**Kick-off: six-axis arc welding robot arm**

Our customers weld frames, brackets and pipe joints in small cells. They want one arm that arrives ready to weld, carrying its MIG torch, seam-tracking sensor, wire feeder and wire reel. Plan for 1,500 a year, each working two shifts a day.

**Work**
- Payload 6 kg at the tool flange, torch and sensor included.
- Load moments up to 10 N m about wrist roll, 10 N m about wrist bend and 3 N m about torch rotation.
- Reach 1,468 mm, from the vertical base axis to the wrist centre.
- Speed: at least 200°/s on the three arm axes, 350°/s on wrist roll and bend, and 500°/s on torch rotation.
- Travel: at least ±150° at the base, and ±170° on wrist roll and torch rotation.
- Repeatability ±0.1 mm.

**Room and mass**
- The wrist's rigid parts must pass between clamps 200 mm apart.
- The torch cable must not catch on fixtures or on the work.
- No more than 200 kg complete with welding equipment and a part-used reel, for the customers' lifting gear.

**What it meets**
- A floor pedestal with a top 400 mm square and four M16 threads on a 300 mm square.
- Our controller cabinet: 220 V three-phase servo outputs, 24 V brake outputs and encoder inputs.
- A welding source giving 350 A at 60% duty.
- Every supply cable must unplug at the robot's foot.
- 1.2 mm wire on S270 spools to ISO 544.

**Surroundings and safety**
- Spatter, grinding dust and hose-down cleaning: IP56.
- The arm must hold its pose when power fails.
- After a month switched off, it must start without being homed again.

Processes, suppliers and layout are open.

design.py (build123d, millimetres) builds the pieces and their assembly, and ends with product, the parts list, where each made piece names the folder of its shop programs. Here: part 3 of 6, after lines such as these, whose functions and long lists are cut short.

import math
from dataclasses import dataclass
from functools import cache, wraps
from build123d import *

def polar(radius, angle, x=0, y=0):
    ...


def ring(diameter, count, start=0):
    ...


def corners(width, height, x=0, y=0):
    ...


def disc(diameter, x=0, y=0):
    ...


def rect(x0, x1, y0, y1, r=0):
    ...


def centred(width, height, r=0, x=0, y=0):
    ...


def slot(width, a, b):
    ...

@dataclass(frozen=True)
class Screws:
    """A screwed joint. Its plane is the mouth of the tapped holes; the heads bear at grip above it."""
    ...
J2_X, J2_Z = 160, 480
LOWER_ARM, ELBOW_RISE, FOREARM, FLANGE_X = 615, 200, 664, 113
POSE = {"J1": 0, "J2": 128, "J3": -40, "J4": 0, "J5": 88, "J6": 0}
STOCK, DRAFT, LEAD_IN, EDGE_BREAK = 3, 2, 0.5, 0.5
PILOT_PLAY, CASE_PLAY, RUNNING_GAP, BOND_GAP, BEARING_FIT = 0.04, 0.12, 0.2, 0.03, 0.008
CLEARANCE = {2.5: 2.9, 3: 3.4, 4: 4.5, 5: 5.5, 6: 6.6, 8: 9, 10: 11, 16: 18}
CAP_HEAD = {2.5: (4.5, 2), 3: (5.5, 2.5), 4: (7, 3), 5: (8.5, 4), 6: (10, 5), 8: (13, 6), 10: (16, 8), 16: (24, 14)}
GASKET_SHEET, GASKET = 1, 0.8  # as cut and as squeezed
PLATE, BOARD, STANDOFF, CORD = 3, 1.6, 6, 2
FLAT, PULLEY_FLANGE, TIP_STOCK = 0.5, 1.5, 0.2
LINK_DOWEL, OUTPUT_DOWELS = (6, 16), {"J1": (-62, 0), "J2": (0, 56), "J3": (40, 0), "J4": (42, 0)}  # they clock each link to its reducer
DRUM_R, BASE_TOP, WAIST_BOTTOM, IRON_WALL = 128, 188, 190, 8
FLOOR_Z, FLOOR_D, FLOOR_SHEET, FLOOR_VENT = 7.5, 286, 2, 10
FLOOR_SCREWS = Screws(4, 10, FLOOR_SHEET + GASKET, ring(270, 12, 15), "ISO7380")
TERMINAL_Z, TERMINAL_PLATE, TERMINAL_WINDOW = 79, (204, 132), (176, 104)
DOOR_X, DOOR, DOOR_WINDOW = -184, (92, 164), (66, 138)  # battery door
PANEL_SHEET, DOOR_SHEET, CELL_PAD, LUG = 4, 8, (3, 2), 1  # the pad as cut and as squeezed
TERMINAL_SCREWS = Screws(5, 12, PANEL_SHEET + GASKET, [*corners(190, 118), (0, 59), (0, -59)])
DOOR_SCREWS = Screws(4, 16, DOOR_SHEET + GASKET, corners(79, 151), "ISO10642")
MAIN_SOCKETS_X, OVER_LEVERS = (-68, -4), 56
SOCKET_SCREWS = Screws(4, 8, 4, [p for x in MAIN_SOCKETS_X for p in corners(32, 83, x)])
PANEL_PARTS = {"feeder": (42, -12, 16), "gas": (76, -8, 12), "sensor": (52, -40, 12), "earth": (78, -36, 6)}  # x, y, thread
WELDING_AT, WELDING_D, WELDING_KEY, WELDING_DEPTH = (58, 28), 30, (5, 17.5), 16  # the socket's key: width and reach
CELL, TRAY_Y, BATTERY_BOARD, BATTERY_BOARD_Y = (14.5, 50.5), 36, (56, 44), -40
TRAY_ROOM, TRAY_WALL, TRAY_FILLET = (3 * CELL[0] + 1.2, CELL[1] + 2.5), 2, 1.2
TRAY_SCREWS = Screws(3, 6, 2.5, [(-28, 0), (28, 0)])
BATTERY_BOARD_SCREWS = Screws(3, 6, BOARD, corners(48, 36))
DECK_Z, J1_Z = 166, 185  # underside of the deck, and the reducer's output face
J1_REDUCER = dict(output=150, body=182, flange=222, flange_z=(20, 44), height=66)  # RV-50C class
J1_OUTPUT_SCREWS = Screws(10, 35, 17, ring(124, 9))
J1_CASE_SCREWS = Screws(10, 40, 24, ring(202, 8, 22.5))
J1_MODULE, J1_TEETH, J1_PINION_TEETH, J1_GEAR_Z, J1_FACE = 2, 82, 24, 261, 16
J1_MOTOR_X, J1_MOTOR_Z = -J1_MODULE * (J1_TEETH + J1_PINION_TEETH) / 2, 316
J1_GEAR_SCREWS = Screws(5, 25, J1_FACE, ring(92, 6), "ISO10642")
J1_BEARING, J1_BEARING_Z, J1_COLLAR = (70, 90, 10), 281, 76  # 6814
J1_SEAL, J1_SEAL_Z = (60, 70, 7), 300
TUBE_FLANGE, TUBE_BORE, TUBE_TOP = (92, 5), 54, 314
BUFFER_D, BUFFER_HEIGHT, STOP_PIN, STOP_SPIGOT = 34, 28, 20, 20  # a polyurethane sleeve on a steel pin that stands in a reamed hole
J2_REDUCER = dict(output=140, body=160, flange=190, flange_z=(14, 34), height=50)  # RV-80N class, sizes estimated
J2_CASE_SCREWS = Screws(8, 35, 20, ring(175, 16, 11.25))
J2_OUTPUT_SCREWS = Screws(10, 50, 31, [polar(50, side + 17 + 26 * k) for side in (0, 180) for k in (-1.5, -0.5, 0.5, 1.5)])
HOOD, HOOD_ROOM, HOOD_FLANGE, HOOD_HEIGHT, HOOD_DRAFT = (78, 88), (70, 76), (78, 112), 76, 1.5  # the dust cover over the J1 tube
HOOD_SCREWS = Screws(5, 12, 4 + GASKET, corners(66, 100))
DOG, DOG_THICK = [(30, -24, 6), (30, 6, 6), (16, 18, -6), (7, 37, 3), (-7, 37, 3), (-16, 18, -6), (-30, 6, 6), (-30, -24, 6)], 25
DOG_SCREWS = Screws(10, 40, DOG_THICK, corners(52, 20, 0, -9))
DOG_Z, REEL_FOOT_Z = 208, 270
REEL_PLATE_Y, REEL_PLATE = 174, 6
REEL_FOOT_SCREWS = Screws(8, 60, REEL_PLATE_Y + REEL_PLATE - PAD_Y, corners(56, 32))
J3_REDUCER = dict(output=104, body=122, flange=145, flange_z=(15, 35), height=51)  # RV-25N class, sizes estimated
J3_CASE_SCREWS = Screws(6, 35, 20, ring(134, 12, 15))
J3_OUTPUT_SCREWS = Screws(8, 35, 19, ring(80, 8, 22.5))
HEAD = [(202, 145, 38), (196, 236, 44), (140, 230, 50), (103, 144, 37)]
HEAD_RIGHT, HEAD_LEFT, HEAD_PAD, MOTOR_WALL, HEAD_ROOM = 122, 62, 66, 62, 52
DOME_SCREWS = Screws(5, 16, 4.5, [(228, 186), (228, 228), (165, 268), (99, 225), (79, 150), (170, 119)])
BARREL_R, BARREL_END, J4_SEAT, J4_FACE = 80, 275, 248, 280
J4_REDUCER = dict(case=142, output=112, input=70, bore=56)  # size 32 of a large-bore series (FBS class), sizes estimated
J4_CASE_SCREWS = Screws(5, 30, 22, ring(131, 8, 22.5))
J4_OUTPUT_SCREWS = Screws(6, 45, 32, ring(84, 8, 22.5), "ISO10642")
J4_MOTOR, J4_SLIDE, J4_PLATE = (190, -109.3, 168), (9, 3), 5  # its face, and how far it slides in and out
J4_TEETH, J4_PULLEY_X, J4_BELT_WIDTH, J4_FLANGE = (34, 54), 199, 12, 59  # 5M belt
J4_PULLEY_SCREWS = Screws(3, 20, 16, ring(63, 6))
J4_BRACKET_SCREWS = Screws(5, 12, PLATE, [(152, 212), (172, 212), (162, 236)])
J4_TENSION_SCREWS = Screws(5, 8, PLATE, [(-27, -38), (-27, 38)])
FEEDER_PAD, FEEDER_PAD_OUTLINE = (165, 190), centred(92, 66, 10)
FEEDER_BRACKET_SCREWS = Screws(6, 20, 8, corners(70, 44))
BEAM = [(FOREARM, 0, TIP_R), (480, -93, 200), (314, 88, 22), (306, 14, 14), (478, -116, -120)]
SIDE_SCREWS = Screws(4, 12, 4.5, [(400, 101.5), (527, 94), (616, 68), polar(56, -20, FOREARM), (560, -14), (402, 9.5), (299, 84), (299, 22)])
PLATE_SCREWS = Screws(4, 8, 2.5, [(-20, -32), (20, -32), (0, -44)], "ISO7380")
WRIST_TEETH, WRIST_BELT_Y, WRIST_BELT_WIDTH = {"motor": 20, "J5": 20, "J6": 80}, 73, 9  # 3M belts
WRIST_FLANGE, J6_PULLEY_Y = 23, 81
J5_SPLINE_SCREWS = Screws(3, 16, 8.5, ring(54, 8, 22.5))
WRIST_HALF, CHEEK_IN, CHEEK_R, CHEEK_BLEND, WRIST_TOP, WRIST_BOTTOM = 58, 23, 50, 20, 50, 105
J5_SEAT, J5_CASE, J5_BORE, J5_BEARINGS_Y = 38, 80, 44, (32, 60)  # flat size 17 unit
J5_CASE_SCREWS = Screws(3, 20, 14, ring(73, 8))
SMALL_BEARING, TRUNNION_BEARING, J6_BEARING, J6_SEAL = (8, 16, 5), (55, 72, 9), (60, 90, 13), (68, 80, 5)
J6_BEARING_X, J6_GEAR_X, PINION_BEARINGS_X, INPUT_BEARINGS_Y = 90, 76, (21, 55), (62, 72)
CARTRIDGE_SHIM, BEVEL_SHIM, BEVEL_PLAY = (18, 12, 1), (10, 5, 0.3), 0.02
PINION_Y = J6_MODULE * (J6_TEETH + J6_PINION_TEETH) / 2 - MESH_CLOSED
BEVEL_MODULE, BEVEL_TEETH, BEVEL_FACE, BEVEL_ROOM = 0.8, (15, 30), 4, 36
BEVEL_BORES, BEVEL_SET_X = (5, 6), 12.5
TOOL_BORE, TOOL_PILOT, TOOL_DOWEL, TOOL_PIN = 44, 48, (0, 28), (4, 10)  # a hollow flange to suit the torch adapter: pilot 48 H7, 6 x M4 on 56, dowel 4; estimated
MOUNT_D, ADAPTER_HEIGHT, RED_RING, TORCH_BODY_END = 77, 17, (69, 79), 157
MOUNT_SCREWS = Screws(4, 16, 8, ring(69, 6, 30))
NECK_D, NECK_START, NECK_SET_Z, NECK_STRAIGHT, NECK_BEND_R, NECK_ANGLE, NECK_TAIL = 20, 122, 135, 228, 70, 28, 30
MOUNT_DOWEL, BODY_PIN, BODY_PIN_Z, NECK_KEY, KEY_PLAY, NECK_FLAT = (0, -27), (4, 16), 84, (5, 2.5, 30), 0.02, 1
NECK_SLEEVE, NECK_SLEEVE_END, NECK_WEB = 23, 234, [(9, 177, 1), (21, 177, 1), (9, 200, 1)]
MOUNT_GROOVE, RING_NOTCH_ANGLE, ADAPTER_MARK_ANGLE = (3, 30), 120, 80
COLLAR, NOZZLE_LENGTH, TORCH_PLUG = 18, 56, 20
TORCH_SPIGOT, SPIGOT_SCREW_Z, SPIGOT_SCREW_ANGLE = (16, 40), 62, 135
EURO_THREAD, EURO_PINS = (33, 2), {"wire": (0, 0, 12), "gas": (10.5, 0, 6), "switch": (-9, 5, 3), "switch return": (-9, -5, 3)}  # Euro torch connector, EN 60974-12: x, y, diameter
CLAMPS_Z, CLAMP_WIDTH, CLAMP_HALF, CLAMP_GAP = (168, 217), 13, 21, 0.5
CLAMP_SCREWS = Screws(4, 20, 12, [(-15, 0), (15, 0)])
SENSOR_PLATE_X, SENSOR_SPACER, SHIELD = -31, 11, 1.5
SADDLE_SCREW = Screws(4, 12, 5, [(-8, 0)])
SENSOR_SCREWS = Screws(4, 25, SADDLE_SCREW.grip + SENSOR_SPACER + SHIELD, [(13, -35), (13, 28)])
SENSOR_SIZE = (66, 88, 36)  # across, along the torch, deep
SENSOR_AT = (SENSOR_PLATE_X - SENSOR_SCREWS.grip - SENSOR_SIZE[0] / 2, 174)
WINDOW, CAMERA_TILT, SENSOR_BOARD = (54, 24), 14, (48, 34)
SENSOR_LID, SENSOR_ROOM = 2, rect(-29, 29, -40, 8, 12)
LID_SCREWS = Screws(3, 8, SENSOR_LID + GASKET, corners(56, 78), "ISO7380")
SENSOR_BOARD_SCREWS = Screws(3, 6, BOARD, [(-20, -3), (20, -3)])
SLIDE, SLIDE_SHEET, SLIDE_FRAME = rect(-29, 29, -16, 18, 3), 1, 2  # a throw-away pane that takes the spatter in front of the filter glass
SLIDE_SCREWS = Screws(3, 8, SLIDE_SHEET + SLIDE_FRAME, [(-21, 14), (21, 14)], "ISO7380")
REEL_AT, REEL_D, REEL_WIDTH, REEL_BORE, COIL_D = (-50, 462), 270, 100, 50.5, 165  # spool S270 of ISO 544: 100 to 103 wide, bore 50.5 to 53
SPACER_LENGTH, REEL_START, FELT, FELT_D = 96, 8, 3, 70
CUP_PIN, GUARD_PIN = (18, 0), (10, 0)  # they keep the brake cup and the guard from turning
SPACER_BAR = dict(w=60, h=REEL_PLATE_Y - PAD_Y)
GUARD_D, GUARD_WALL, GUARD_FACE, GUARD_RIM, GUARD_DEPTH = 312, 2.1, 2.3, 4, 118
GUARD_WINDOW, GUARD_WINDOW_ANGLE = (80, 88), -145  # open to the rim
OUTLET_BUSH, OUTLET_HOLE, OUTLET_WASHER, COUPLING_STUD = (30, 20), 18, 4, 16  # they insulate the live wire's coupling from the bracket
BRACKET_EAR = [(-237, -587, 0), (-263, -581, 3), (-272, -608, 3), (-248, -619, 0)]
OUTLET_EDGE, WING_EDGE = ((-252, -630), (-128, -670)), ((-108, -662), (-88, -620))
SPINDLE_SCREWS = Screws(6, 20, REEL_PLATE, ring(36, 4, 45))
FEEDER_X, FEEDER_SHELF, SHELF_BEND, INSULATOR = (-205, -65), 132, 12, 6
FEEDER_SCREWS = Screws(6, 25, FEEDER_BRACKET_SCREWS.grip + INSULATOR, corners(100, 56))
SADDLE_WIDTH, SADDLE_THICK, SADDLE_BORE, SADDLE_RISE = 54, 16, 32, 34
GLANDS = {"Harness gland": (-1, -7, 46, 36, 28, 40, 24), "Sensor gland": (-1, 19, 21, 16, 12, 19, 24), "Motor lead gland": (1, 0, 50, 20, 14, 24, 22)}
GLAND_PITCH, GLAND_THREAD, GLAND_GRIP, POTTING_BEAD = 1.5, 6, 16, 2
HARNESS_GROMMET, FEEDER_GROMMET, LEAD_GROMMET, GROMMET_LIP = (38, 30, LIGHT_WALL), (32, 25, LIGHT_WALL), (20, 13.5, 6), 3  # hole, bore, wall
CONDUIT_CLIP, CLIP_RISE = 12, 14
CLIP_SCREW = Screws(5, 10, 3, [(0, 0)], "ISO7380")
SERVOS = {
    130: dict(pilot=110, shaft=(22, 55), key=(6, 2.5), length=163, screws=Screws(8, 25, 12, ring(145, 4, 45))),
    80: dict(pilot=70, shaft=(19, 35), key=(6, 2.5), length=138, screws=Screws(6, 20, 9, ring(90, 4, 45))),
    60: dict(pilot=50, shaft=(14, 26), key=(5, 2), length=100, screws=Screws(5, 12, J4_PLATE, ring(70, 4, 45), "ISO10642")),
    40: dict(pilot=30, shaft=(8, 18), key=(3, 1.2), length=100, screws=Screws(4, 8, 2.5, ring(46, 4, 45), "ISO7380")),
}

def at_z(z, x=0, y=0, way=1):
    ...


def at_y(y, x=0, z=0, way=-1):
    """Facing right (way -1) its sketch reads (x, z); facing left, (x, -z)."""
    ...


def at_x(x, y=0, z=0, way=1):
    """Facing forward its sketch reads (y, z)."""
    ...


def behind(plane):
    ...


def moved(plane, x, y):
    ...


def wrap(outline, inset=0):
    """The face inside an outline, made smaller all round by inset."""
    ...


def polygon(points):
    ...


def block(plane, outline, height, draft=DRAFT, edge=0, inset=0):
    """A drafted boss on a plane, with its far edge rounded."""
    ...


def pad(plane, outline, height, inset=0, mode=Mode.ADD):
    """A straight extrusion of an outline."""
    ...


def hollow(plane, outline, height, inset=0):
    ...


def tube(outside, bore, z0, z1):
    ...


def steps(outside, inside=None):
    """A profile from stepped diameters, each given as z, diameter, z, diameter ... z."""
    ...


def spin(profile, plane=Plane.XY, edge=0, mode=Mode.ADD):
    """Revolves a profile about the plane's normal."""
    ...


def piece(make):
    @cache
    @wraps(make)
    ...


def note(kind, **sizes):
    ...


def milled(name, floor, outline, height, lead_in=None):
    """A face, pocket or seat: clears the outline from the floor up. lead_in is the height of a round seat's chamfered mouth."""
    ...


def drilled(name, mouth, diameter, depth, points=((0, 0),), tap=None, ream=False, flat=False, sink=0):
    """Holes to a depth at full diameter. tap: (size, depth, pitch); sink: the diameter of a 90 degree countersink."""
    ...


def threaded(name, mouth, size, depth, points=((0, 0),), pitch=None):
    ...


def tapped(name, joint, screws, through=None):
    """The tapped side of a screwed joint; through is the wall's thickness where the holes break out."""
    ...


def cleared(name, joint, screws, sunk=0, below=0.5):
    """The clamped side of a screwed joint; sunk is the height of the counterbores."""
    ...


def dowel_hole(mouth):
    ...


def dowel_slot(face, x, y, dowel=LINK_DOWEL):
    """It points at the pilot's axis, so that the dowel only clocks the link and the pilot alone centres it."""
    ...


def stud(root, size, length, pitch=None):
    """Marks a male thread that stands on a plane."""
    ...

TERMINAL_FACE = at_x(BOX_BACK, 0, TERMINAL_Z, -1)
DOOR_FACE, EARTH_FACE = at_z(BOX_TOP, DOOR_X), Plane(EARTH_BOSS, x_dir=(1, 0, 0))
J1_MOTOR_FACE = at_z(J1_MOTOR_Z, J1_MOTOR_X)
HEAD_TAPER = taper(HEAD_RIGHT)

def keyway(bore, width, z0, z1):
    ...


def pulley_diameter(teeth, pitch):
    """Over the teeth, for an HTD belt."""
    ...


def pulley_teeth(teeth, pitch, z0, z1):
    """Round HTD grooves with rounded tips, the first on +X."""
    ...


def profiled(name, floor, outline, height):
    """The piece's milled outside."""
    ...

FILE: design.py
@piece
def make_neck_cap():
    floor = at_z(-CLAMP_WIDTH / 2)
    with BuildPart() as cap:
        profiled("outline", floor, rect(-CLAMP_HALF, CLAMP_HALF, CLAMP_GAP, 16, 1), CLAMP_WIDTH)
        milled("neck seat", floor.offset(-0.5), disc(NECK_SLEEVE), CLAMP_WIDTH + 0.5)
        cleared("clamp screws", at_y(-CLAMP_GAP, way=1), CLAMP_SCREWS, sunk=16 + CLAMP_GAP - CLAMP_SCREWS.grip, below=0)
        drilled("sight hole", at_y(16, way=1), CLEARANCE[4], 7)
    return cap.part


SENSOR_BACK, SENSOR_FLOOR = at_y(SENSOR_LID - SENSOR_SIZE[2] / 2), at_y(10, 0, -14)
SENSOR_WINDOW, SENSOR_SOCKET = at_z(SENSOR_SIZE[1] / 2 - 2, 0, -1), at_z(-SENSOR_SIZE[1] / 2, -9, -6, -1)
LASER_SEAT, SENSOR_NOSE = at_z(12, -19, -2), at_z(SENSOR_SIZE[1] / 2)
CAMERA_SEAT = Plane((18, -2, 13), x_dir=(0, 1, 0), z_dir=(-math.sin(math.radians(CAMERA_TILT)), 0, math.cos(math.radians(CAMERA_TILT))))


@piece
def make_sensor_housing():
    across, along, deep = SENSOR_SIZE
    with BuildPart() as housing:
        profiled("outline", at_y(deep / 2), centred(across, along, 4), deep - SENSOR_LID)
        milled("board room", at_y(SENSOR_FLOOR.origin.Y), SENSOR_ROOM, 26)
        tapped("lid screws", SENSOR_BACK, LID_SCREWS)
        threaded("standoffs", SENSOR_FLOOR, 3, 4, SENSOR_BOARD_SCREWS.points)
        for k in range(-4, 5):
            milled("cooling groove", at_y(deep / 2 - 0.8, way=1), slot(3, (6 * k, -36), (6 * k, 20)), 0.8)
        milled("window seat", SENSOR_WINDOW, centred(*WINDOW, 4), 2)
        tapped("slide screws", SENSOR_NOSE, SLIDE_SCREWS)
        drilled("laser seat", LASER_SEAT.offset(30), 10.1, 30, flat=True)
        drilled("laser lead way", LASER_SEAT, 7, 8)
        milled("camera seat", CAMERA_SEAT, disc(16.1), 34)
        milled("camera lead way", CAMERA_SEAT.offset(-11), disc(11), 11)
        tapped("mounting screws", at_x(across / 2), SENSOR_SCREWS)
        threaded("socket thread", SENSOR_SOCKET, 12, 6, pitch=1)
    return housing.part


@piece
def make_reel_spacer():
    wide, deep = SPACER_BAR.values()
    with BuildPart() as spacer:
        pad(at_x(-SPACER_LENGTH / 2), centred(wide, deep, 0, 0, deep / 2), SPACER_LENGTH)
        drilled("bolt holes", at_z(deep), CLEARANCE[8], deep + 1, REEL_FOOT_SCREWS.points)
    return spacer.part


def guard_form(wall=0, face=0):
    return block(at_z(GUARD_RIM), disc(GUARD_D - 2 * GUARD_WALL), GUARD_DEPTH - GUARD_RIM + face, 3, 10 + wall, -wall)


@piece
def make_reel_guard():
    width, height = GUARD_WINDOW
    with BuildPart() as guard:
        add(guard_form(GUARD_WALL, GUARD_FACE))
        add(guard_form(), mode=Mode.SUBTRACT)
        drilled("knob hole", at_z(GUARD_DEPTH + GUARD_FACE), 11, 4)
        drilled("pin hole", at_z(GUARD_DEPTH + GUARD_FACE), 4.2, 4, [GUARD_PIN])
        milled("wire window", Plane(Rot(0, 0, GUARD_WINDOW_ANGLE) * at_x(GUARD_D / 2 - 14).location), rect(-width / 2, width / 2, -8, height, 10), 15)
    return guard.part


@cache
def battery_tray_form():
    """Skin and room of the tray that holds three cells against a foam pad on the door."""
    inside, depth = centred(*TRAY_ROOM, TRAY_FILLET + 1), CELL[0] + CELL_PAD[1]
    with BuildPart() as skin:
        add(block(Plane.XY, inside, depth + TRAY_WALL, 3, TRAY_FILLET + TRAY_WALL, -2.4))
        add(block(Plane.XY, slot(9, *TRAY_SCREWS.points), TRAY_SCREWS.grip, 1))
        fillet(skin.edges(Select.NEW).group_by(Axis.Z)[-1], TRAY_FILLET / 2)
    with BuildPart() as room:
        add(block(Plane.XY, inside, depth, 1, TRAY_FILLET))
        add([block(Plane.XY, disc(3.5, *p), TRAY_SCREWS.grip, 1) for p in TRAY_SCREWS.points])
        add([block(Plane.XY, centred(8, 12, 2.5, k * CELL[0], -TRAY_ROOM[1] / 2), 13, 4, TRAY_FILLET) for k in (-1, 0, 1)])
    return skin.part, room.part


@piece
def make_battery_tray():
    skin, room = battery_tray_form()
    with BuildPart() as tray:
        add(skin)
        add(room, mode=Mode.SUBTRACT)
    return tray.part


def bare_board(size, screws):
    with BuildPart() as board:
        pad(Plane.XY, centred(*size), BOARD)
        for p in screws.points:
            hollow(Plane.XY, disc(3.2, *p), BOARD)
    return board.part


@piece
def make_battery_board():
    return bare_board(BATTERY_BOARD, BATTERY_BOARD_SCREWS)


@piece
def make_sensor_board():
    return bare_board(SENSOR_BOARD, SENSOR_BOARD_SCREWS)


# ---------------------------------------------------------------- sheet pieces


def pierced(outline, holes):
    return Face(wrap(outline).outer_wire(), [(h if isinstance(h, Face) else wrap(h)).outer_wire() for h in holes])


def flange_plane(thickness, radius, a, b):
    """The inner face of a flange folded up from the edge a to b: x along the edge, y up from the end of the bend."""
    along = (Vector(*b) - Vector(*a)).normalized()
    out = Vector(along.Y, -along.X)
    return Plane(Vector(*a, thickness + radius) + out * radius, x_dir=along, z_dir=out)


def sheet(thickness, outline, holes=(), flanges=(), radius=None):
    """A blank on z = 0 with flanges (a, b, outline, holes) folded square, at an inner radius of one thickness unless another is given."""
    radius = radius or thickness
    extrude(pierced(outline, holes), thickness, dir=(0, 0, 1))
    for a, b, leaf, leaf_holes in flanges:
        plane = flange_plane(thickness, radius, a, b)
        revolve(polygon([(*a, 0), (*b, 0), (*b, thickness), (*a, thickness)]), Axis((*a, thickness + radius), -plane.x_dir), 90)
        extrude(plane * pierced(leaf, leaf_holes), thickness, dir=plane.z_dir)
    note("sheet", thickness=thickness, radius=radius, face=pierced(outline, holes), flanges=[(a, b, pierced(leaf, leaf_holes)) for a, b, leaf, leaf_holes in flanges])


def holes_for(screws, x=0, y=0):
    return [disc(CLEARANCE[screws.size], x + a, y + b) for a, b in screws.points]


@piece
def make_terminal_plate():
    top, (key, reach) = at_z(PANEL_SHEET), WELDING_KEY
    with BuildSketch() as keyed_hole:
        with Locations(WELDING_AT):
            Circle(WELDING_D / 2 + RUNNING_GAP)
            Rectangle(reach + RUNNING_GAP, key + RUNNING_GAP, align=(Align.MIN, Align.CENTER))
    with BuildPart() as plate:
        # Cut-outs and screw patterns of two size 10B heavy-duty panel housings
        sheet(PANEL_SHEET, centred(*TERMINAL_PLATE, 8), [*holes_for(TERMINAL_SCREWS), *(centred(36, 66, 3, x) for x in MAIN_SOCKETS_X), keyed_hole.face()])
        tapped("socket screws", top, SOCKET_SCREWS, through=PANEL_SHEET)
        for name, (x, y, size) in PANEL_PARTS.items():
            drilled(name, top, size - 1, PANEL_SHEET + 4, [(x, y)], tap=(size, PANEL_SHEET + 2, 1))
    return plate.part


@piece
def make_stop_dog():
    with BuildPart() as dog:
        sheet(DOG_THICK, DOG)
        cleared("dog screws", Plane.XY, DOG_SCREWS)
    return dog.part


@piece
def make_floor_cover():
    with BuildPart() as cover:
        sheet(FLOOR_SHEET, disc(FLOOR_D), [*holes_for(FLOOR_SCREWS), disc(FLOOR_VENT)])
    return cover.part


@piece
def make_battery_door():
    with BuildPart() as door:
        sheet(DOOR_SHEET, centred(*DOOR, 7))
        cleared("door screws", at_z(-GASKET), DOOR_SCREWS)
        tapped("tray screws", at_z(0, 0, -TRAY_Y, -1), TRAY_SCREWS)
        threaded("standoffs", at_z(0, 0, -BATTERY_BOARD_Y, -1), 3, 4, BATTERY_BOARD_SCREWS.points)
    return door.part


def frame_gasket(outline, window, screws):
    with BuildSketch() as opening:
        add(window)
        with Locations(*screws.points):
            Circle(screws.size + 1.5, mode=Mode.SUBTRACT)
    with BuildPart() as gasket:
        sheet(GASKET_SHEET, outline, [opening.sketch.faces().sort_by(SortBy.AREA)[-1], *holes_for(screws)])
    return gasket.part


@piece
def make_terminal_gasket():
    return frame_gasket(centred(*TERMINAL_PLATE, 8), wrap(centred(*TERMINAL_WINDOW, 10)), TERMINAL_SCREWS)


@piece
def make_door_gasket():
    return frame_gasket(centred(*DOOR, 7), wrap(centred(*DOOR_WINDOW, 10)), DOOR_SCREWS)


@piece
def make_floor_gasket():
    return frame_gasket(disc(FLOOR_D), wrap(disc(2 * DRUM_R - 2)), FLOOR_SCREWS)


@piece
def make_hood_gasket():
    return frame_gasket(centred(*HOOD_FLANGE, 6), wrap(centred(*HOOD_ROOM, 6)), HOOD_SCREWS)


@piece
def make_elbow_gasket():
    return frame_gasket([(x, y, r - HEAD_TAPER) for x, y, r in HEAD], wrap(HEAD, HEAD_TAPER + 6), DOME_SCREWS)


@piece
def make_side_gasket():
    return frame_gasket(BEAM, wrap(BEAM, 5), SIDE_SCREWS)


@piece
def make_sensor_gasket():
    return frame_gasket(centred(*SENSOR_SIZE[:2], 4), wrap(SENSOR_ROOM), LID_SCREWS)


@piece
def make_wrist_motor_plate():
    """Its slots set the belt's tension."""
    servo = SERVOS[40]
    slots = [slot(CLEARANCE[4], (x - 2, y), (x + 2, y)) for x, y in PLATE_SCREWS.points]
    with BuildPart() as plate:
        sheet(PLATE_SCREWS.grip, rect(-29, 29, -51, 22, 5), [disc(servo["pilot"] + 0.3), *holes_for(servo["screws"]), *slots])
    return plate.part


@piece
def make_j4_motor_plate():
    servo = SERVOS[60]
    with BuildPart() as plate:
        sheet(J4_PLATE, rect(-34, 32, -44, 44, 4), [disc(servo["pilot"] + 0.3)])
        cleared("motor screws", Plane.XY, servo["screws"])
        tapped("tension screws", at_z(J4_PLATE), J4_TENSION_SCREWS, through=J4_PLATE)
    return plate.part


@piece
def make_j4_motor_bracket():
    """The motor's plate slides along the belt on the upright leaf, whose slots stand outside the casting, under the cover."""
    (x, y, z), (slack, tight) = J4_MOTOR, J4_SLIDE
    edge, low, high = x + J4_PLATE - PLATE, z - 34, 248
    along, out = z - low, -y - MOTOR_WALL - 2 * PLATE
    ways = [(SERVOS[60]["shaft"][0] + 6, 0, 0), *((CLEARANCE[J4_TENSION_SCREWS.size], b, -a) for a, b in J4_TENSION_SCREWS.points)]
    slots = [slot(width, (along + a, out + b - slack), (along + a, out + b + tight)) for width, a, b in ways]
    leaf = [(0, 0, 0), (high - low, 0, 0), (high - low - 4, 16, 4), (along + 42, out + 33, 4), (along - 42, out + 33, 4), (along - 42, out, 4), (0, 16, 0)]
    with BuildPart() as bracket:
        foot = [(edge, low, 0), (edge, high, 0), (edge - 46, high - 5, 5), (edge - 46, low + 5, 5)]
        sheet(PLATE, foot, holes_for(J4_BRACKET_SCREWS), [((edge, low), (edge, high), leaf, slots)])
    return bracket.part


@piece
def make_feeder_bracket():
    """A side plate on the elbow's pad, with a shelf folded in under the feeder."""
    thick, (x, z) = FEEDER_BRACKET_SCREWS.grip, FEEDER_PAD
    back, front, edge = FEEDER_X[0] - 5, FEEDER_X[1], FEEDER_SHELF + SHELF_BEND
    fold = (back, edge), (front, edge)
    side = [(back, edge, 0), (front, edge, 0), (front + 6, edge + 8, -6), (x + 38, z - 25, 8), (x + 38, z + 25, 8), (60, z + 13, 20), (back + 8, edge + 22, 8)]
    with BuildPart() as bracket:
        shelf = [(0, 0, 0), (front - back, 0, 0), (front - back - 8, 94, 8), (8, 94, 8)]
        sheet(thick, side, flanges=[(*fold, shelf, [])], radius=SHELF_BEND)
        cleared("pad screws", at_z(thick, x, z, -1), FEEDER_BRACKET_SCREWS)
        underside = moved(flange_plane(thick, SHELF_BEND, *fold).offset(thick), sum(FEEDER_X) / 2 - back, HEAD_PAD - SHELF_BEND)
        drilled("feeder screws", underside, CLEARANCE[FEEDER_SCREWS.size], thick + 1, FEEDER_SCREWS.points)
    return bracket.part


@piece
def make_feeder_insulator():
    with BuildPart() as insulator:
        sheet(INSULATOR, centred(FEEDER_X[1] - FEEDER_X[0], 90, 8), holes_for(FEEDER_SCREWS))
    return insulator.part


OUTLET_FACE = Plane(flange_plane(REEL_PLATE, REEL_PLATE, *OUTLET_EDGE).location * Pos(56, 26, REEL_PLATE))


@piece
def make_reel_bracket():
    """Carries the spindle; its top flange takes the conduit, and a wing shields the wire."""
    (x, z), top, wing = REEL_AT, math.dist(*OUTLET_EDGE), math.dist(*WING_EDGE)
    outline = [(*OUTLET_EDGE[0], 0), (*OUTLET_EDGE[1], 0), (*WING_EDGE[0], 0), (*WING_EDGE[1], 0), (x, -z, 45), (36, -REEL_FOOT_Z - 24, 8), (36, 24 - REEL_FOOT_Z, 8), (-36, 24 - REEL_FOOT_Z, 8), (-193, -520, 20), *BRACKET_EAR]
    flanges = [(*OUTLET_EDGE, [(0, 0, 0), (top, 0, 0), (top - 8, 40, 8), (8, 40, 8)], []), (*WING_EDGE, [(0, 0, 0), (wing, 0, 0), (wing - 5, 24, 5), (8, 100, 8)], [])]
    with BuildPart() as bracket:
        sheet(REEL_PLATE, outline, [*holes_for(REEL_FOOT_SCREWS, 0, -REEL_FOOT_Z), *holes_for(SPINDLE_SCREWS, x, -z)], flanges)
        drilled("outlet bush", OUTLET_FACE, OUTLET_HOLE, REEL_PLATE + 1)
    return bracket.part


@piece
def make_sensor_plate():
    with BuildPart() as plate:
        holes = [hole for z in CLAMPS_Z for hole in holes_for(SADDLE_SCREW, 0, z)]
        sheet(SADDLE_SCREW.grip, rect(-17, 20, 131, 243, 3), [*holes, *holes_for(SENSOR_SCREWS, 0, SENSOR_AT[1])])
    return plate.part


@piece
def make_spatter_shield():
    with BuildPart() as shield:
        sheet(SHIELD, rect(-17, 20, -42, 66, 3), holes_for(SENSOR_SCREWS))
    return shield.part


@piece
def make_spatter_slide():
    with BuildPart() as slide:
        sheet(SLIDE_SHEET, SLIDE, holes_for(SLIDE_SCREWS))
    return slide.part


@piece
def make_slide_frame():
    with BuildPart() as frame:
        sheet(SLIDE_FRAME, SLIDE, [*holes_for(SLIDE_SCREWS), centred(WINDOW[0] - 4, WINDOW[1] - 2, 3, 0, SENSOR_WINDOW.origin.Y)])
    return frame.part


@piece
def make_sensor_lid():
    with BuildPart() as lid:
        sheet(SENSOR_LID, centred(*SENSOR_SIZE[:2], 4), holes_for(LID_SCREWS))
    return lid.part


# ---------------------------------------------------------------- bought: fasteners, bearings, seals


def hexagon(across_flats):
    return [(*p, 0) for p in ring(across_flats / math.cos(math.pi / 6), 6)]


@piece
def make_screw(kind, size, length):
    """Its origin is where the head bears, or the top of a countersunk head or set screw."""
    head, key = CAP_HEAD[size]
    shank = [(0, -length), (0.8 * size, -length), (size, 0.1 * size - length)]
    top, key, rest = {
        "ISO4762": (size, key, [(size, 0), (head, 0), (head, 0.9 * size), (head - 0.2 * size, size)]),
        "ISO7380": (0.55 * size, 0.8 * key, [(size, 0), (1.9 * size, 0), (1.9 * size, 0.1 * size), (1.5 * size, 0.37 * size), (0.9 * size, 0.55 * size)]),
        "ISO10642": (0, 0.8 * key, [(size, -0.62 * size), (2.24 * size, 0)]),
        "ISO4026": (0, size / 2, [(size, 0)]),
    }[kind]
    with BuildPart() as screw:
        spin([*shank, *rest, (0, top)])
        hollow(at_z(top, way=-1), hexagon(key), 0.45 * size)
    return screw.part


@piece
def make_round(*profile):
    """A bought piece that is nothing but its turned profile."""
    with BuildPart() as part:
        spin(profile, edge=0.2)
    return part.part


def make_inner_ring(bore, outside, width):
    """The rolling elements are drawn as a rib on the inner ring"""
    wall = outside - bore
    return make_round(*steps((0, bore + 0.32 * wall, 0.3 * width, bore + 0.78 * wall, 0.7 * width, bore + 0.32 * wall, width), (0, bore, width)))


def make_outer_ring(bore, outside, width):
    wall = outside - bore
    return make_round(*steps((0, outside, width), (0, bore + 0.55 * wall, 0.3 * width - 0.03, bore + 0.78 * wall + 0.06, 0.7 * width + 0.03, bore + 0.55 * wall, width)))


def make_small_rings():
    bore, outside, width = SMALL_BEARING
    return make_round(*tube(10.6, bore, 0, width)), make_round(*tube(outside, 11, 0, width))


def make_lip_seal(bore, outside, width):
    """Its open side is z = 0."""
    section = ((0.8, 0), (1, 0), (1, 1), (0.1, 1), (0, 0.3), (0.2, 0.2), (0.3, 0.7), (0.8, 0.7))
    return make_round(*((bore + a * (outside - bore), b * width) for a, b in section))


def make_dowel(diameter, length):
    return make_round(*steps((0, diameter, length)))


def make_shim(outside, bore, thickness):
    return make_round(*tube(outside, bore, -thickness, 0))


@piece
def make_o_ring(bore):
    with BuildPart() as o_ring:
        Torus((bore + CORD) / 2, CORD / 2)
    return o_ring.part


def make_buffer():
    return make_round(*tube(BUFFER_D, STOP_PIN, 0, BUFFER_HEIGHT))


@piece
def make_earth_nut():
    with BuildPart() as nut:
        extrude(pierced(hexagon(10), [disc(6)]), 5.2, dir=(0, 0, 1))
    return nut.part


@piece
def make_cell_pad():
    with BuildPart() as foam:
        pad(Plane.XY, centred(3 * CELL[0], CELL[1]), CELL_PAD[0])
    return foam.part


@piece
def make_plug(size, head):
    with BuildPart() as plug:
        spin(steps((-7, size, 0, size + 4, head) if head else (-7, size, 0)), edge=0.4)
        hollow(at_z(head, way=-1), hexagon(size / 2), 3)
        stud(at_z(0, way=-1), size, 7, 1)
    return plug.part


@piece
def make_standoff():
    with BuildPart() as standoff:
        pad(Plane.XY, hexagon(5), STANDOFF)
        pad(at_z(0, way=-1), disc(3), 3)
        stud(at_z(0, way=-1), 3, 3)
        drilled("thread", at_z(STANDOFF), 2.5, 5.2, tap=(3, 5, 0.5), flat=True)
    return standoff.part


@piece
def make_key():
    with BuildPart() as key:
        pad(Plane.XY, slot(3, (0, -2.5), (0, 2.5)), 3)
    return key.part


# ---------------------------------------------------------------- bought: servos, reducers, bevel gears, pulleys, belts


def rotor_profile(frame, gap=0):
    """Shaft, magnets, brake disc and encoder disc; with a gap, their room in the case."""
    (d, out), length = SERVOS[frame]["shaft"], SERVOS[frame]["length"]
    row = [-out]
    for start, end, share in ((0.14, 0.58, 0.52), (0.72, 0.76, 0.62), (0.90, 0.92, 0.42)):
        row += [d + 0.4 * gap, start * length - gap, share * frame + 4 * gap, end * length + gap]
    return steps(row)


def servo_sockets(frame):
    """The mouths of the power and encoder sockets."""
    length = SERVOS[frame]["length"]
    if frame == 40:
        return [at_z(length + 6, 0, y) for y in (7, -7)]
    return [at_y(frame / 2 + (7 if frame == 60 else 12), 0, share * length, 1) for share in ((0.58, 0.74) if frame == 60 else (0.62, 0.88))]


@piece
def make_servo_case(frame):
    """Mounting face on z = 0, shaft toward -Z."""
    servo = SERVOS[frame]
    screws, length, through = servo["screws"], servo["length"], frame > 60
    with BuildPart() as case:
        pad(Plane.XY, centred(frame, frame, 0.09 * frame), 0.77 * length)
        pad(Plane.XY, disc(1.36 * frame if frame == 40 else 1.32 * frame if frame < 130 else 164), length, mode=Mode.INTERSECT)
        spin(steps((-0.04 * frame - 0.5, servo["pilot"] - PILOT_PLAY, 1, 0.9 * frame, (0.97 if frame == 80 else 0.95) * length, 0.7 * frame, length)), edge=0.02 * frame)
        if through:
            for x, y in screws.points:
                hollow(at_z(screws.grip), slot(2.2 * screws.size, (x, y), (2 * x, 2 * y)), length)
            cleared("flange screws", Plane.XY, screws)
        else:
            tapped("flange screws", at_z(0, way=-1), screws)
        for mouth, size in zip(servo_sockets(frame), (0.19 * frame, 0.15 * frame)):
            pad(behind(mouth), disc(size + 1) if through else centred(17, 9, 1), 0.2 * frame + 4 * through)
        spin(rotor_profile(frame, RUNNING_GAP), mode=Mode.SUBTRACT)
    return case.part


@piece
def make_servo_rotor(frame):
    (d, out), (key, rise) = SERVOS[frame]["shaft"], SERVOS[frame]["key"]
    with BuildPart() as rotor:
        spin(rotor_profile(frame), edge=0.4)
        pad(at_x(0), slot(key - 0.02, (0, key - out), (0, -2.7 * key)), d / 2 + rise)
        if frame > 60:
            threaded("shaft end", at_z(-out, way=-1), 6, 16)
    return rotor.part


CYCLOIDALS = {"J1": (J1_REDUCER, J1_CASE_SCREWS, J1_OUTPUT_SCREWS), "J2": (J2_REDUCER, J2_CASE_SCREWS, J2_OUTPUT_SCREWS), "J3": (J3_REDUCER, J3_CASE_SCREWS, J3_OUTPUT_SCREWS)}
INPUT_GEARS = {"J2": (130, 36, 8, 58), "J3": (80, 32, 16, 60)}  # servo frame, diameter, from z, to z
INPUT_SCREWS = {"J2": Screws(6, 16, 3, [(0, 0)]), "J3": Screws(6, 25, 16, [(0, 0)])}


def carrier(size, gap=0):
    d, height = size["output"] - PILOT_PLAY + 2 * gap, size["height"]
    return (0, d, 0.25 * height - gap, d + 8, 0.65 * height + gap, d, height - 2 + 40 * gap)


def o_ring_z(size):
    return size["flange_z"][1] + 6


@piece
def make_cycloidal_case(axis):
    """The output face is z = 0."""
    size, screws, _ = CYCLOIDALS[axis]
    (low, high), body = size["flange_z"], size["body"] - CASE_PLAY
    with BuildPart() as case:
        spin(steps((4, body, low, size["flange"], high, body, size["height"])), edge=0.8)
        spin(steps(carrier(size, 0.05)), mode=Mode.SUBTRACT)
        spin(tube(body + 2, size["body"] - 3, o_ring_z(size) - 1.4, o_ring_z(size) + 1.4), mode=Mode.SUBTRACT)
        cleared("case screws", at_z(high, way=-1), screws)
    return case.part


@piece
def make_cycloidal_output(axis):
    size, _, screws = CYCLOIDALS[axis]
    inside = (0, 66, 41.5, 85) if axis == "J1" else (0, 14, INPUT_GEARS[axis][2] - 1, INPUT_GEARS[axis][1] + 1)
    with BuildPart() as output:
        spin(steps(carrier(size), (*inside, size["height"] - 2)), edge=LEAD_IN)
        tapped("output screws", at_z(0, way=-1), screws)
        dowel_hole(moved(at_z(0, way=-1), *OUTPUT_DOWELS[axis]))
    return output.part


@piece
def make_cycloidal_input(axis):
    frame, d, start, end = INPUT_GEARS[axis]
    bore, floor = SERVOS[frame]["shaft"][0] + 0.02, start + INPUT_SCREWS[axis].grip
    with BuildPart() as gear:
        spin(steps((start, d, end), (start, CLEARANCE[6], floor, bore, end)), edge=LEAD_IN)
        keyway(bore, SERVOS[frame]["key"][0], floor, end)
    return gear.part


@piece
def make_j1_input_hub():
    face, neck = J1_GEAR_Z - J1_Z, J1_BEARING_Z + J1_BEARING[2] - J1_Z
    with BuildPart() as hub:
        spin(steps((42, 84, face - 10, 104, face, J1_BEARING[0] + BEARING_FIT, neck), (42, 62, neck)), edge=LEAD_IN)
        tapped("gear screws", at_z(face), J1_GEAR_SCREWS)
    return hub.part


@piece
def make_j4_reducer_case():
    """Its seat is z = 0."""
    d, height = J4_REDUCER["output"] + 0.06, J4_CASE_SCREWS.grip
    with BuildPart() as case:
        spin(steps((0, J4_REDUCER["case"] - PILOT_PLAY, height), (0, J4_REDUCER["input"] + 0.06, 5, d, 9.95, d + 8, 18.05, d, height)), edge=LEAD_IN)
        cleared("case screws", Plane.XY, J4_CASE_SCREWS)
    return case.part


@piece
def make_j4_reducer_output():
    d, face = J4_REDUCER["output"] - PILOT_PLAY, J4_FACE - J4_SEAT
    with BuildPart() as output:
        spin(steps((6, d, 10, d + 8, 18, d, face), (6, 82, 12.1, J4_REDUCER["bore"], face)), edge=LEAD_IN)
        tapped("output screws", at_z(face), J4_OUTPUT_SCREWS)
        dowel_slot(at_z(face), *OUTPUT_DOWELS["J4"])
    return output.part


@piece
def make_j4_wave_generator():
    end = J4_PULLEY_X + J4_PULLEY_SCREWS.grip - J4_SEAT
    with BuildPart() as generator:
        spin(steps((end, J4_REDUCER["input"] - PILOT_PLAY, 5.05, 81, 12), (end, J4_REDUCER["bore"], 12)), edge=LEAD_IN)
        tapped("pulley screws", at_z(end, way=-1), J4_PULLEY_SCREWS)
    return generator.part


@piece
def make_j5_flexspline():
    """With the crossed roller's outer ring."""
    end = J5_SEAT + J5_CASE_SCREWS.grip
    with BuildPart() as case:
        spin(steps((J5_SEAT, J5_CASE - PILOT_PLAY, end), (J5_SEAT, 30, J5_SEAT + 1.5, 64.1, J5_SEAT + 4.95, 67.1, J5_SEAT + 10.05, 64.1, end)), edge=0.3)
        cleared("case screws", at_z(J5_SEAT), J5_CASE_SCREWS)
    return case.part


@piece
def make_j5_circular_spline():
    with BuildPart() as spline:
        spin(steps((J5_SEAT + 2, 64, J5_SEAT + 5, 67, J5_SEAT + 10, 64, WRIST_HALF), (J5_SEAT + 2, J5_BORE, WRIST_HALF)), edge=0.3)
        tapped("spline screws", at_z(WRIST_HALF), J5_SPLINE_SCREWS)
    return spline.part


@piece
def make_j5_wave_generator():
    with BuildPart() as generator:
        spin(tube(J5_BORE - 1, 10, J5_SEAT + 2, J5_SEAT + 14), edge=0.3)
        keyway(10, 3.02, J5_SEAT + 2, J5_SEAT + 14)
    return generator.part


@piece
def make_bevel_gear(k):
    """Pinion (0) or wheel (1) of the straight bevel pair, with its apex at the origin."""
    teeth, m, bore = BEVEL_TEETH[k], BEVEL_MODULE, BEVEL_BORES[k]
    cone = math.atan2(teeth, BEVEL_TEETH[1 - k])
    slant = m * teeth / 2 / math.sin(cone)
    toe, virtual = 1 - BEVEL_FACE / slant, slant * math.tan(cone)
    involute = lambda r: math.tan(a := math.acos(min(1, virtual * math.cos(math.radians(20)) / r))) - a
    width = lambda h: (virtual + h) * ((math.pi * m - BEVEL_PLAY) / 4 / virtual + involute(virtual) - involute(virtual + h))
    heel = lambda h: (slant * math.sin(cone) + h * math.cos(cone), slant * math.cos(cone) - h * math.sin(cone))
    flank = lambda side: [Vector(*polar(heel(h)[0], side * math.degrees(width(h) / heel(h)[0])), heel(h)[1]) for h in (-1.4 * m, -0.5 * m, 0, 0.5 * m, 0.95 * m)]
    section = flank(-1) + flank(1)[::-1]
    normal = Vector(math.sin(cone), 0, math.cos(cone))
    tooth = Solid.make_loft([Wire.make_polygon([p * (share * slant / p.dot(normal)) for p in section]) for share in (toe + 0.01, 0.99)], ruled=True)
    r, z = heel(-1.25 * m)
    hub = [(10, z), (10, INPUT_BEARINGS_Y[0] - BEVEL_SHIM[2] - PINION_Y)] if k == 0 else [(2 * r - 1, z + 1), (14, z + 1), (14, 16), (10.4, 16), (10.4, PINION_BEARINGS_X[0])]
    with BuildPart() as gear:
        spin([(bore, toe * z), (2 * toe * r, toe * z), (2 * r, z), *hub, (bore, hub[-1][1])])
        add([tooth.rotate(Axis.Z, 360 * n / teeth) for n in range(teeth)])
        if k:
            threaded("set screw", at_x(7, 0, BEVEL_SET_X), 3, 5)
        else:
            pad(at_z(toe * z + 0.5), rect(bore / 2 - FLAT + 0.02, bore / 2 + 0.3, -1.7, 1.7), hub[-1][1] - toe * z - 2)
    return gear.part


@piece
def make_stock_pulley(teeth, pitch, belt, flange, frame):
    """A flanged pulley, bored and keyed for a servo's shaft, with a set screw across the key."""
    outside, end, bore = pulley_diameter(teeth, pitch), belt + 1 + 2 * PULLEY_FLANGE, SERVOS[frame]["shaft"][0]
    with BuildPart() as pulley:
        spin(steps((0, flange, PULLEY_FLANGE, outside + 1, end - PULLEY_FLANGE, flange, end), (0, bore, end)), edge=0.3)
        pulley_teeth(teeth, pitch, PULLEY_FLANGE, end - PULLEY_FLANGE)
        keyway(bore, SERVOS[frame]["key"][0], 0, end)
        threaded("set screw", at_y(outside / 2, 0, end / 2, 1), pitch, (outside - bore) / 2 + 1)
    return pulley.part


def make_j4_motor_pulley():
    return make_stock_pulley(J4_TEETH[0], 5, J4_BELT_WIDTH, J4_FLANGE, 60)


def make_wrist_motor_pulley():
    return make_stock_pulley(WRIST_TEETH["motor"], 3, WRIST_BELT_WIDTH, WRIST_FLANGE, 40)


@piece
def make_belt(pitch, width, small, large, distance):
    """The belt's back, lying on the tips of both pulleys; the large one is at the origin. Its teeth are left off"""
    path = [(0, 0, pulley_diameter(large, pitch) / 2), (distance, 0, pulley_diameter(small, pitch) / 2)]
    with BuildPart() as belt:
        pad(Plane.XY, path, width, -0.4 * pitch)
        hollow(Plane.XY, path, width)
    return belt.part


# ---------------------------------------------------------------- bought: sockets and cable fittings


@piece
def make_main_socket():
    """A size 10B heavy-duty panel housing with its insert. Its two locking levers are drawn open and fixed"""
    with BuildPart() as socket:
        extrude(at_z(14) * pierced(centred(OVER_LEVERS, 104, 6), [centred(46, 94, 2)]), 10, dir=(0, 0, 1))
        hollow(at_z(14), centred(OVER_LEVERS + 2, 30), 10)
        for y in (-21, 21):
            pad(at_x(-OVER_LEVERS / 2 + 1), disc(7, y, 19), OVER_LEVERS - 2)
        pad(Plane.XY, centred(43, 93, 4), SOCKET_SCREWS.grip)
        pad(Plane.XY, centred(43, 73, 5), 28)
        hollow(at_z(12), centred(35, 65, 3), 16)
        pad(at_z(0, way=-1), centred(34, 64, 3), 14)
        drilled("screw holes", at_z(SOCKET_SCREWS.grip), CLEARANCE[4], 5, corners(32, 83))
    return socket.part

@piece
def make_panel_part(size, height, inside):
    """A round socket, fitting or coupling that screws into a panel."""
    with BuildPart() as part:
        spin(steps((-inside, size, height), (-inside, 0.3 * size, 5, 0.7 * size, height)), edge=0.4)
        extrude(pierced(hexagon(size + 5), [disc(size - 1)]), 4, dir=(0, 0, 1))
        stud(at_z(0, way=-1), size, inside, 1)
    return part.part


@piece
def make_welding_socket():
    key, reach = WELDING_KEY
    with BuildPart() as socket:
        spin(steps((-WELDING_DEPTH, WELDING_D, 0, 40, 5, 32, 26), (-WELDING_DEPTH, 0, 2, 13, 26)), edge=0.4)
        pad(at_z(0, way=-1), rect(0, reach, -key / 2, key / 2), PANEL_SHEET - 0.5)
        stud(at_z(0.5 - PANEL_SHEET, way=-1), WELDING_D, WELDING_DEPTH - PANEL_SHEET + 0.5, 1.5)
    return socket.part


@piece
def make_welding_nut():
    with BuildPart() as nut:
        pad(Plane.XY, hexagon(36), 8)
        threaded("thread", at_z(8), WELDING_D, 8, pitch=1.5)
    return nut.part


@piece
def make_earth_stud():
    with BuildPart() as part:
        spin(steps((-12, 6, 16)), edge=0.4)
        pad(Plane.XY, hexagon(10), 4)
        stud(at_z(0, way=-1), 6, 12)
        stud(at_z(4), 6, 12)
    return part.part


@piece
def make_conduit_clip():
    """A one-screw clip for the sensor's conduit, which runs along X. It hinges open, and is drawn shut"""
    with BuildPart() as clip:
        pad(at_x(-7), [(0, CLIP_RISE, CONDUIT_CLIP / 2 + 3), (-6, 1, 1), (6, 1, 1)], 14)
        hollow(at_x(-7), disc(CONDUIT_CLIP, 0, CLIP_RISE), 14)
        cleared("screw", Plane.XY, CLIP_SCREW, sunk=CLIP_RISE + CONDUIT_CLIP)
    return clip.part


def make_clamp_insert(bore):
    """Its two lips keep it in the clamp. It is slit along one side, and is drawn shut"""
    half, lip = SADDLE_THICK / 2, SADDLE_BORE + 4
    return make_round(*steps((-half - 2, lip, -half, SADDLE_BORE, half, lip, half + 2), (-half - 2, bore, half + 2)))


@piece
def make_gland(name):
    """Body, sealing ring, clamping seal and cap nut are drawn as one"""
    thread, bore, flats, length = GLANDS[name][3:]
    with BuildPart() as gland:
        spin(steps((-GLAND_THREAD, thread, length), (-GLAND_THREAD, bore, length)), edge=1)
        for z, height in ((0, 4), (length - 12, 9)):
            extrude(at_z(z).rotated((0, 0, 90)) * pierced(hexagon(flats), [disc(thread - 1)]), height, dir=(0, 0, 1))
        stud(at_z(0, way=-1), thread, GLAND_THREAD, GLAND_PITCH)
    return gland.part


def make_grommet(hole, bore, wall):
    return make_round(*steps((-wall, hole, 0, hole + 2 * GROMMET_LIP, GROMMET_LIP), (-wall, bore, GROMMET_LIP)))


def make_tube_lip():
    """A rubber ring over the J1 tube's rim, on which the cables ride."""
    return make_round((J1_SEAL[0], -4), (66, -4), (66, 2), (63, 4), (TUBE_BORE + 3, 4), (TUBE_BORE - 1, 2), (TUBE_BORE - 1, 0), (J1_SEAL[0], 0))


def make_cell():
    return make_round(*steps((-CELL[1] / 2, CELL[0] - 0.1, CELL[1] / 2)))


# ---------------------------------------------------------------- bought: welding equipment

FEEDER_HEIGHT = ELBOW_RISE - FEEDER_SHELF - INSULATOR
FEEDER_HALF = (FEEDER_X[1] - FEEDER_X[0]) / 2
FEEDER_INLET, VALVE_FACE = at_x(-FEEDER_HALF, 0, FEEDER_HEIGHT, -1), at_z(104, 36, 22)
FEEDER_OUTLET, FEEDER_TERMINAL, FEEDER_SOCKET = at_x(FEEDER_HALF + 24, 0, FEEDER_HEIGHT), at_x(FEEDER_HALF + 6, 18, 29), at_x(FEEDER_HALF + 2, -26, 36)
VALVE_PORT, VALVE_SOCKET, MOUNT_INLET = at_x(20, 0, 10), at_x(18, 0, 34), at_z(ADAPTER_HEIGHT + 12, way=-1)
BODY_PIN_FACE = at_y(0.5 - MOUNT_D / 2, 0, BODY_PIN_Z)
SPIGOT_SCREW_FACE = Plane(Rot(0, 0, SPIGOT_SCREW_ANGLE) * at_x(MOUNT_D / 2 - 1.5, 0, SPIGOT_SCREW_Z).location)


@piece
def make_feeder():
    """A four-roll feeder, standing on z = 0: roll case with its lid, gear motor, pressure knobs and the torch's Euro connector."""
    with BuildPart() as feeder:
        add(block(Plane.XY, centred(2 * FEEDER_HALF, 84, 10), 104, 0, 6))
        add(block(at_y(-42, 0, 58), centred(112, 72, 12), 10, 8, 4))
        spin(steps((100, 58, 140, 50, 150)), at_z(0, -36, 8), 3)
        for x in (8, 40):
            spin(steps((100, 8, 110, 18, 132)), at_z(0, x, -24), 2)
        spin(steps((FEEDER_HALF - 2, 44, FEEDER_HALF + 10, EURO_THREAD[0], FEEDER_HALF + 24)), at_x(0, 0, FEEDER_HEIGHT), 1)
        pad(behind(FEEDER_TERMINAL), centred(42, 16, 3), 16)
        pad(behind(FEEDER_SOCKET), disc(20), 8)
        tapped("foot screws", at_z(0, way=-1), FEEDER_SCREWS)
        threaded("wire inlet", FEEDER_INLET, 12, COUPLING_STUD + 2, pitch=1)
        stud(behind(FEEDER_OUTLET), EURO_THREAD[0], 14, EURO_THREAD[1])
        for x, y, d in EURO_PINS.values():
            hollow(FEEDER_OUTLET.offset(-15), disc(d, x, y), 15)
        threaded("gas inlet", VALVE_FACE, 10, 10, pitch=1)
        hollow(FEEDER_INLET.offset(-2 * FEEDER_HALF - 30), disc(3), 2 * FEEDER_HALF + 30)
        hollow(behind(VALVE_FACE), disc(4), VALVE_FACE.origin.Z - FEEDER_HEIGHT + 3)
        gas_y = EURO_PINS["gas"][0]
        hollow(at_y(gas_y - 2, VALVE_FACE.origin.X, FEEDER_HEIGHT, 1), disc(3.5), VALVE_FACE.origin.Y - gas_y + 2)
        hollow(at_x(VALVE_FACE.origin.X, gas_y, FEEDER_HEIGHT), disc(3), FEEDER_HALF)
    return feeder.part


@piece
def make_gas_valve():
    with BuildPart() as valve:
        spin(steps((-8, 10, 0, 20, 20, 26, 46)), edge=0.8)
        pad(behind(VALVE_PORT), disc(10), 20)
        pad(behind(VALVE_SOCKET), disc(10), 18)
        stud(at_z(0, way=-1), 10, 8, 1)
    return valve.part


def make_spool():
    return make_round(*steps((0, REEL_D, 4, 110, REEL_WIDTH - 4, REEL_D, REEL_WIDTH), (0, REEL_BORE, REEL_WIDTH)))


@piece
def make_knob():
    with BuildPart() as knob:
        spin(steps((-16, 10, 0, 56, 4, 24, 10, 50, 22)), edge=1)
        for p in ring(58, 6):
            hollow(at_z(10), disc(16, *p), 12)
        stud(at_z(0, way=-1), 10, 16)
    return knob.part


@piece
def make_collision_mount():
    start, end = ADAPTER_HEIGHT, RED_RING[1] + 10
    with BuildPart() as mount:
        spin(steps((start - 3, TOOL_BORE - PILOT_PLAY, start, MOUNT_D, RED_RING[0], 60, end), (start - 3, 30, start + 12, 6, end)), edge=1)
        for x, y in MOUNT_SCREWS.points:
            hollow(at_z(start + MOUNT_SCREWS.grip), slot(8, (x, y), (2 * x, 2 * y)), RED_RING[0])
        for x, y in ring(MOUNT_D - 1, 6):
            hollow(at_z(start), slot(MOUNT_GROOVE[0], (x, y), (2 * x, 2 * y)), MOUNT_GROOVE[1])
        cleared("mount screws", at_z(start), MOUNT_SCREWS)
        dowel_slot(at_z(start, way=-1), MOUNT_DOWEL[0], -MOUNT_DOWEL[1], TOOL_PIN)
        drilled("body pin", BODY_PIN_FACE, BODY_PIN[0], BODY_PIN[1] + 1, ream=True)
        drilled("cable socket", MOUNT_INLET, TORCH_SPIGOT[0], TORCH_SPIGOT[1] + 0.5, flat=True)
        drilled("screw cap face", SPIGOT_SCREW_FACE.offset(2), 11, 2, flat=True)
        threaded("spigot screw", SPIGOT_SCREW_FACE, 6, (MOUNT_D - TORCH_SPIGOT[0]) / 2 + 1)
        stud(at_z(RED_RING[1]), 60, 10, 1.5)
    return mount.part


@piece
def make_mount_ring():
    with BuildPart() as spacer:
        spin(tube(MOUNT_D, 60.2, *RED_RING), edge=0.2)
        for p in ring(MOUNT_D, 2, RING_NOTCH_ANGLE):
            hollow(Plane.XY, disc(MOUNT_GROOVE[0], *p), RED_RING[1])
    return spacer.part


@piece
def make_feeder_plug():
    """The torch cable's Euro plug: its face carries the current, and its spigots and pins key it."""
    with BuildPart() as plug:
        spin(steps((0, 30, 4, 27, TORCH_PLUG)), edge=0.5)
        for x, y, d in EURO_PINS.values():
            spin(steps((-14, d - PILOT_PLAY, 1)), at_z(0, x, y), 0.5)
        hollow(at_z(-14), disc(2), 20)
        hollow(at_z(6), disc(6), TORCH_PLUG)
        hollow(at_z(-14), disc(3, *EURO_PINS["gas"][:2]), 24)
        hollow(at_z(9), slot(4, (0, 0), EURO_PINS["gas"][:2]), 4)
    return plug.part


@piece
def make_union_nut():
    size, pitch = EURO_THREAD
    with BuildPart() as nut:
        spin(tube(44, 27.3, -10, 8), edge=0.5)
        drilled("thread", at_z(-10, way=-1), size - pitch, 14, tap=(size, 13.5, pitch), flat=True)
        for p in ring(48, 8):
            hollow(at_z(-10), disc(8, *p), 18)
    return nut.part


@piece
def make_torch_plug():
    """The cable's torch end, clamped on its flat: current passes through the spigot, wire and gas through its bore."""
    (d, length), middle = TORCH_SPIGOT, MOUNT_INLET.origin.Z - SPIGOT_SCREW_Z
    with BuildPart() as plug:
        spin(steps((-length, d - PILOT_PLAY, 0, 28, TORCH_PLUG), (-length, 6, TORCH_PLUG)), edge=1)
        hollow(at_x(d / 2 - 1), centred(d, 8, 0, 0, middle), 2)
    return plug.part


@piece
def make_torch_body():
    start, end = RED_RING[1], TORCH_BODY_END
    outside = [(MOUNT_D - 1, start), (MOUNT_D - 1, 88), (70, 95), (60, 98), (62, 100), (62, 104), (58, 105), (57, 125), (42, 128), (39, 143), (34, 145), (33, end)]
    with BuildPart() as body:
        spin([(6, start), *outside, (NECK_D + 0.05, end), (NECK_D + 0.05, NECK_START), (6, NECK_START)], edge=1)
        drilled("union thread", at_z(start, way=-1), 58.5, 12, tap=(60, 11.5, 1.5), flat=True)
        threaded("neck screw", at_y(-21, 0, NECK_SET_Z), 6, 12)
        hollow(at_z(NECK_START), centred(NECK_D, NECK_KEY[0] + KEY_PLAY, 0, NECK_KEY[1] + RUNNING_GAP), end - NECK_START)
        drilled("body pin", BODY_PIN_FACE, BODY_PIN[0], BODY_PIN[1], ream=True)
        for p in ring(45, 12, 15):
            hollow(at_z(130), disc(7, *p), 15)
    return body.part


NECK_BEND_END = Vector(NECK_BEND_R * (math.cos(math.radians(NECK_ANGLE)) - 1), 0, NECK_STRAIGHT + NECK_BEND_R * math.sin(math.radians(NECK_ANGLE)))
NECK_END = Pos(NECK_BEND_END) * Rot(0, -NECK_ANGLE, 0) * Pos(0, 0, NECK_TAIL)


@piece
def make_torch_neck():
    """Its shank has a key, and a sunk flat for the set screw; the straight part wears an insulating sleeve."""
    start, knee, (width, rise, length) = Vector(0, 0, NECK_START), Vector(0, 0, NECK_STRAIGHT), NECK_KEY
    path = Wire([Edge.make_line(start, knee), Edge.make_tangent_arc(knee, (0, 0, 1), NECK_BEND_END), Edge.make_line(NECK_BEND_END, NECK_END.position)])
    with BuildPart() as neck:
        sweep(at_z(NECK_START) * pierced(disc(NECK_D), [disc(6)]), path)
        spin(tube(NECK_SLEEVE, NECK_D - 4, TORCH_BODY_END + 1, NECK_SLEEVE_END), edge=0.8)
        pad(at_y(2), NECK_WEB, 4)
        pad(at_x(NECK_D / 2 - 1, 0, NECK_START + 1 + length / 2), slot(width, (0, (width - length) / 2), (0, (length - width) / 2)), rise + 1)
        hollow(at_y(NECK_FLAT - NECK_D / 2, 0, NECK_SET_Z), centred(NECK_D, 8), NECK_FLAT)
        threaded("diffuser thread", Plane(NECK_END), 12, 12, pitch=1)
    return neck.part


@piece
def make_diffuser():
    with BuildPart() as diffuser:
        spin(steps((-10, 12, 0, NECK_D, COLLAR, 16, COLLAR + 10, 10, COLLAR + 28), (-10, 4, COLLAR + 28)), edge=0.5)
        hollow(at_x(-8, 0, COLLAR + 14), disc(2.5), 16)
        stud(at_z(0, way=-1), 12, 10, 1)
        stud(at_z(COLLAR), 16, 10, 1)
        threaded("tip thread", at_z(COLLAR + 28), 6, 9)
    return diffuser.part


@piece
def make_contact_tip():
    with BuildPart() as tip:
        spin([(1.3, -7), (6, -7), (6, 0), (8, 0), (8, 20), (5, 27), (1.3, 27)], edge=0.3)
        stud(at_z(0, way=-1), 6, 7)
    return tip.part


@piece
def make_nozzle():
    with BuildPart() as nozzle:
        spin([(15, 0), (NECK_D, 0), (NECK_D, 30), (NECK_D - 1.5, 31), (16, NOZZLE_LENGTH), (13, NOZZLE_LENGTH), (15, 32)])
        drilled("thread", at_z(0, way=-1), 15, 12, tap=(16, 11, 1), flat=True)
    return nozzle.part


@piece
def make_sensor_window():
    with BuildPart() as window:
        pad(Plane.XY, centred(*WINDOW, 4), 2, 0.1)
    return window.part


def make_optic(diameter, length):
    """A laser or camera barrel, with its lens sunk in the front."""
    return make_round((0, 0), (diameter, 0), (diameter, length), (0.7 * diameter, length), (0.7 * diameter, length - 2), (0, length - 1))


# ---------------------------------------------------------------- the links' frames in the product

BASE = Rot(0, 0, -90)
WAIST = BASE * Rot(0, 0, POSE["J1"])
ARM = WAIST * Pos(J2_X, 0, J2_Z) * Rot(0, 90 - POSE["J2"], 0)
ELBOW = ARM * Pos(0, 0, LOWER_ARM) * Rot(0, -POSE["J3"], 0)
FORE = ELBOW * Pos(0, 0, ELBOW_RISE) * Rot(POSE["J4"], 0, 0)
WRIST = FORE * Pos(FOREARM, 0, 0) * Rot(0, POSE["J5"], 0)
TOOL = WRIST * at_x(FLANGE_X).location * Rot(0, 0, POSE["J6"])

TERMINALS = BASE * TERMINAL_FACE.offset(GASKET + PANEL_SHEET).location
PANEL = {name: TERMINALS * Pos(x, y) for name, (x, y, *_) in {**PANEL_PARTS, "welding": WELDING_AT}.items()}
FLOOR = BASE * at_z(FLOOR_Z, way=-1).location
UNDER_DOOR = BASE * behind(DOOR_FACE.offset(GASKET)).location
TRAY, BATTERY_POSTS = UNDER_DOOR * Pos(0, TRAY_Y), UNDER_DOOR * Pos(0, BATTERY_BOARD_Y)
J1_DRIVE, J1_SERVO = WAIST * Pos(0, 0, J1_Z), WAIST * J1_MOTOR_FACE.location
J1_ROTOR = J1_SERVO * Rot(0, 0, 180 / J1_PINION_TEETH)
J1_PINION = J1_ROTOR * Pos(0, 0, J1_GEAR_Z - 1 - J1_MOTOR_Z)
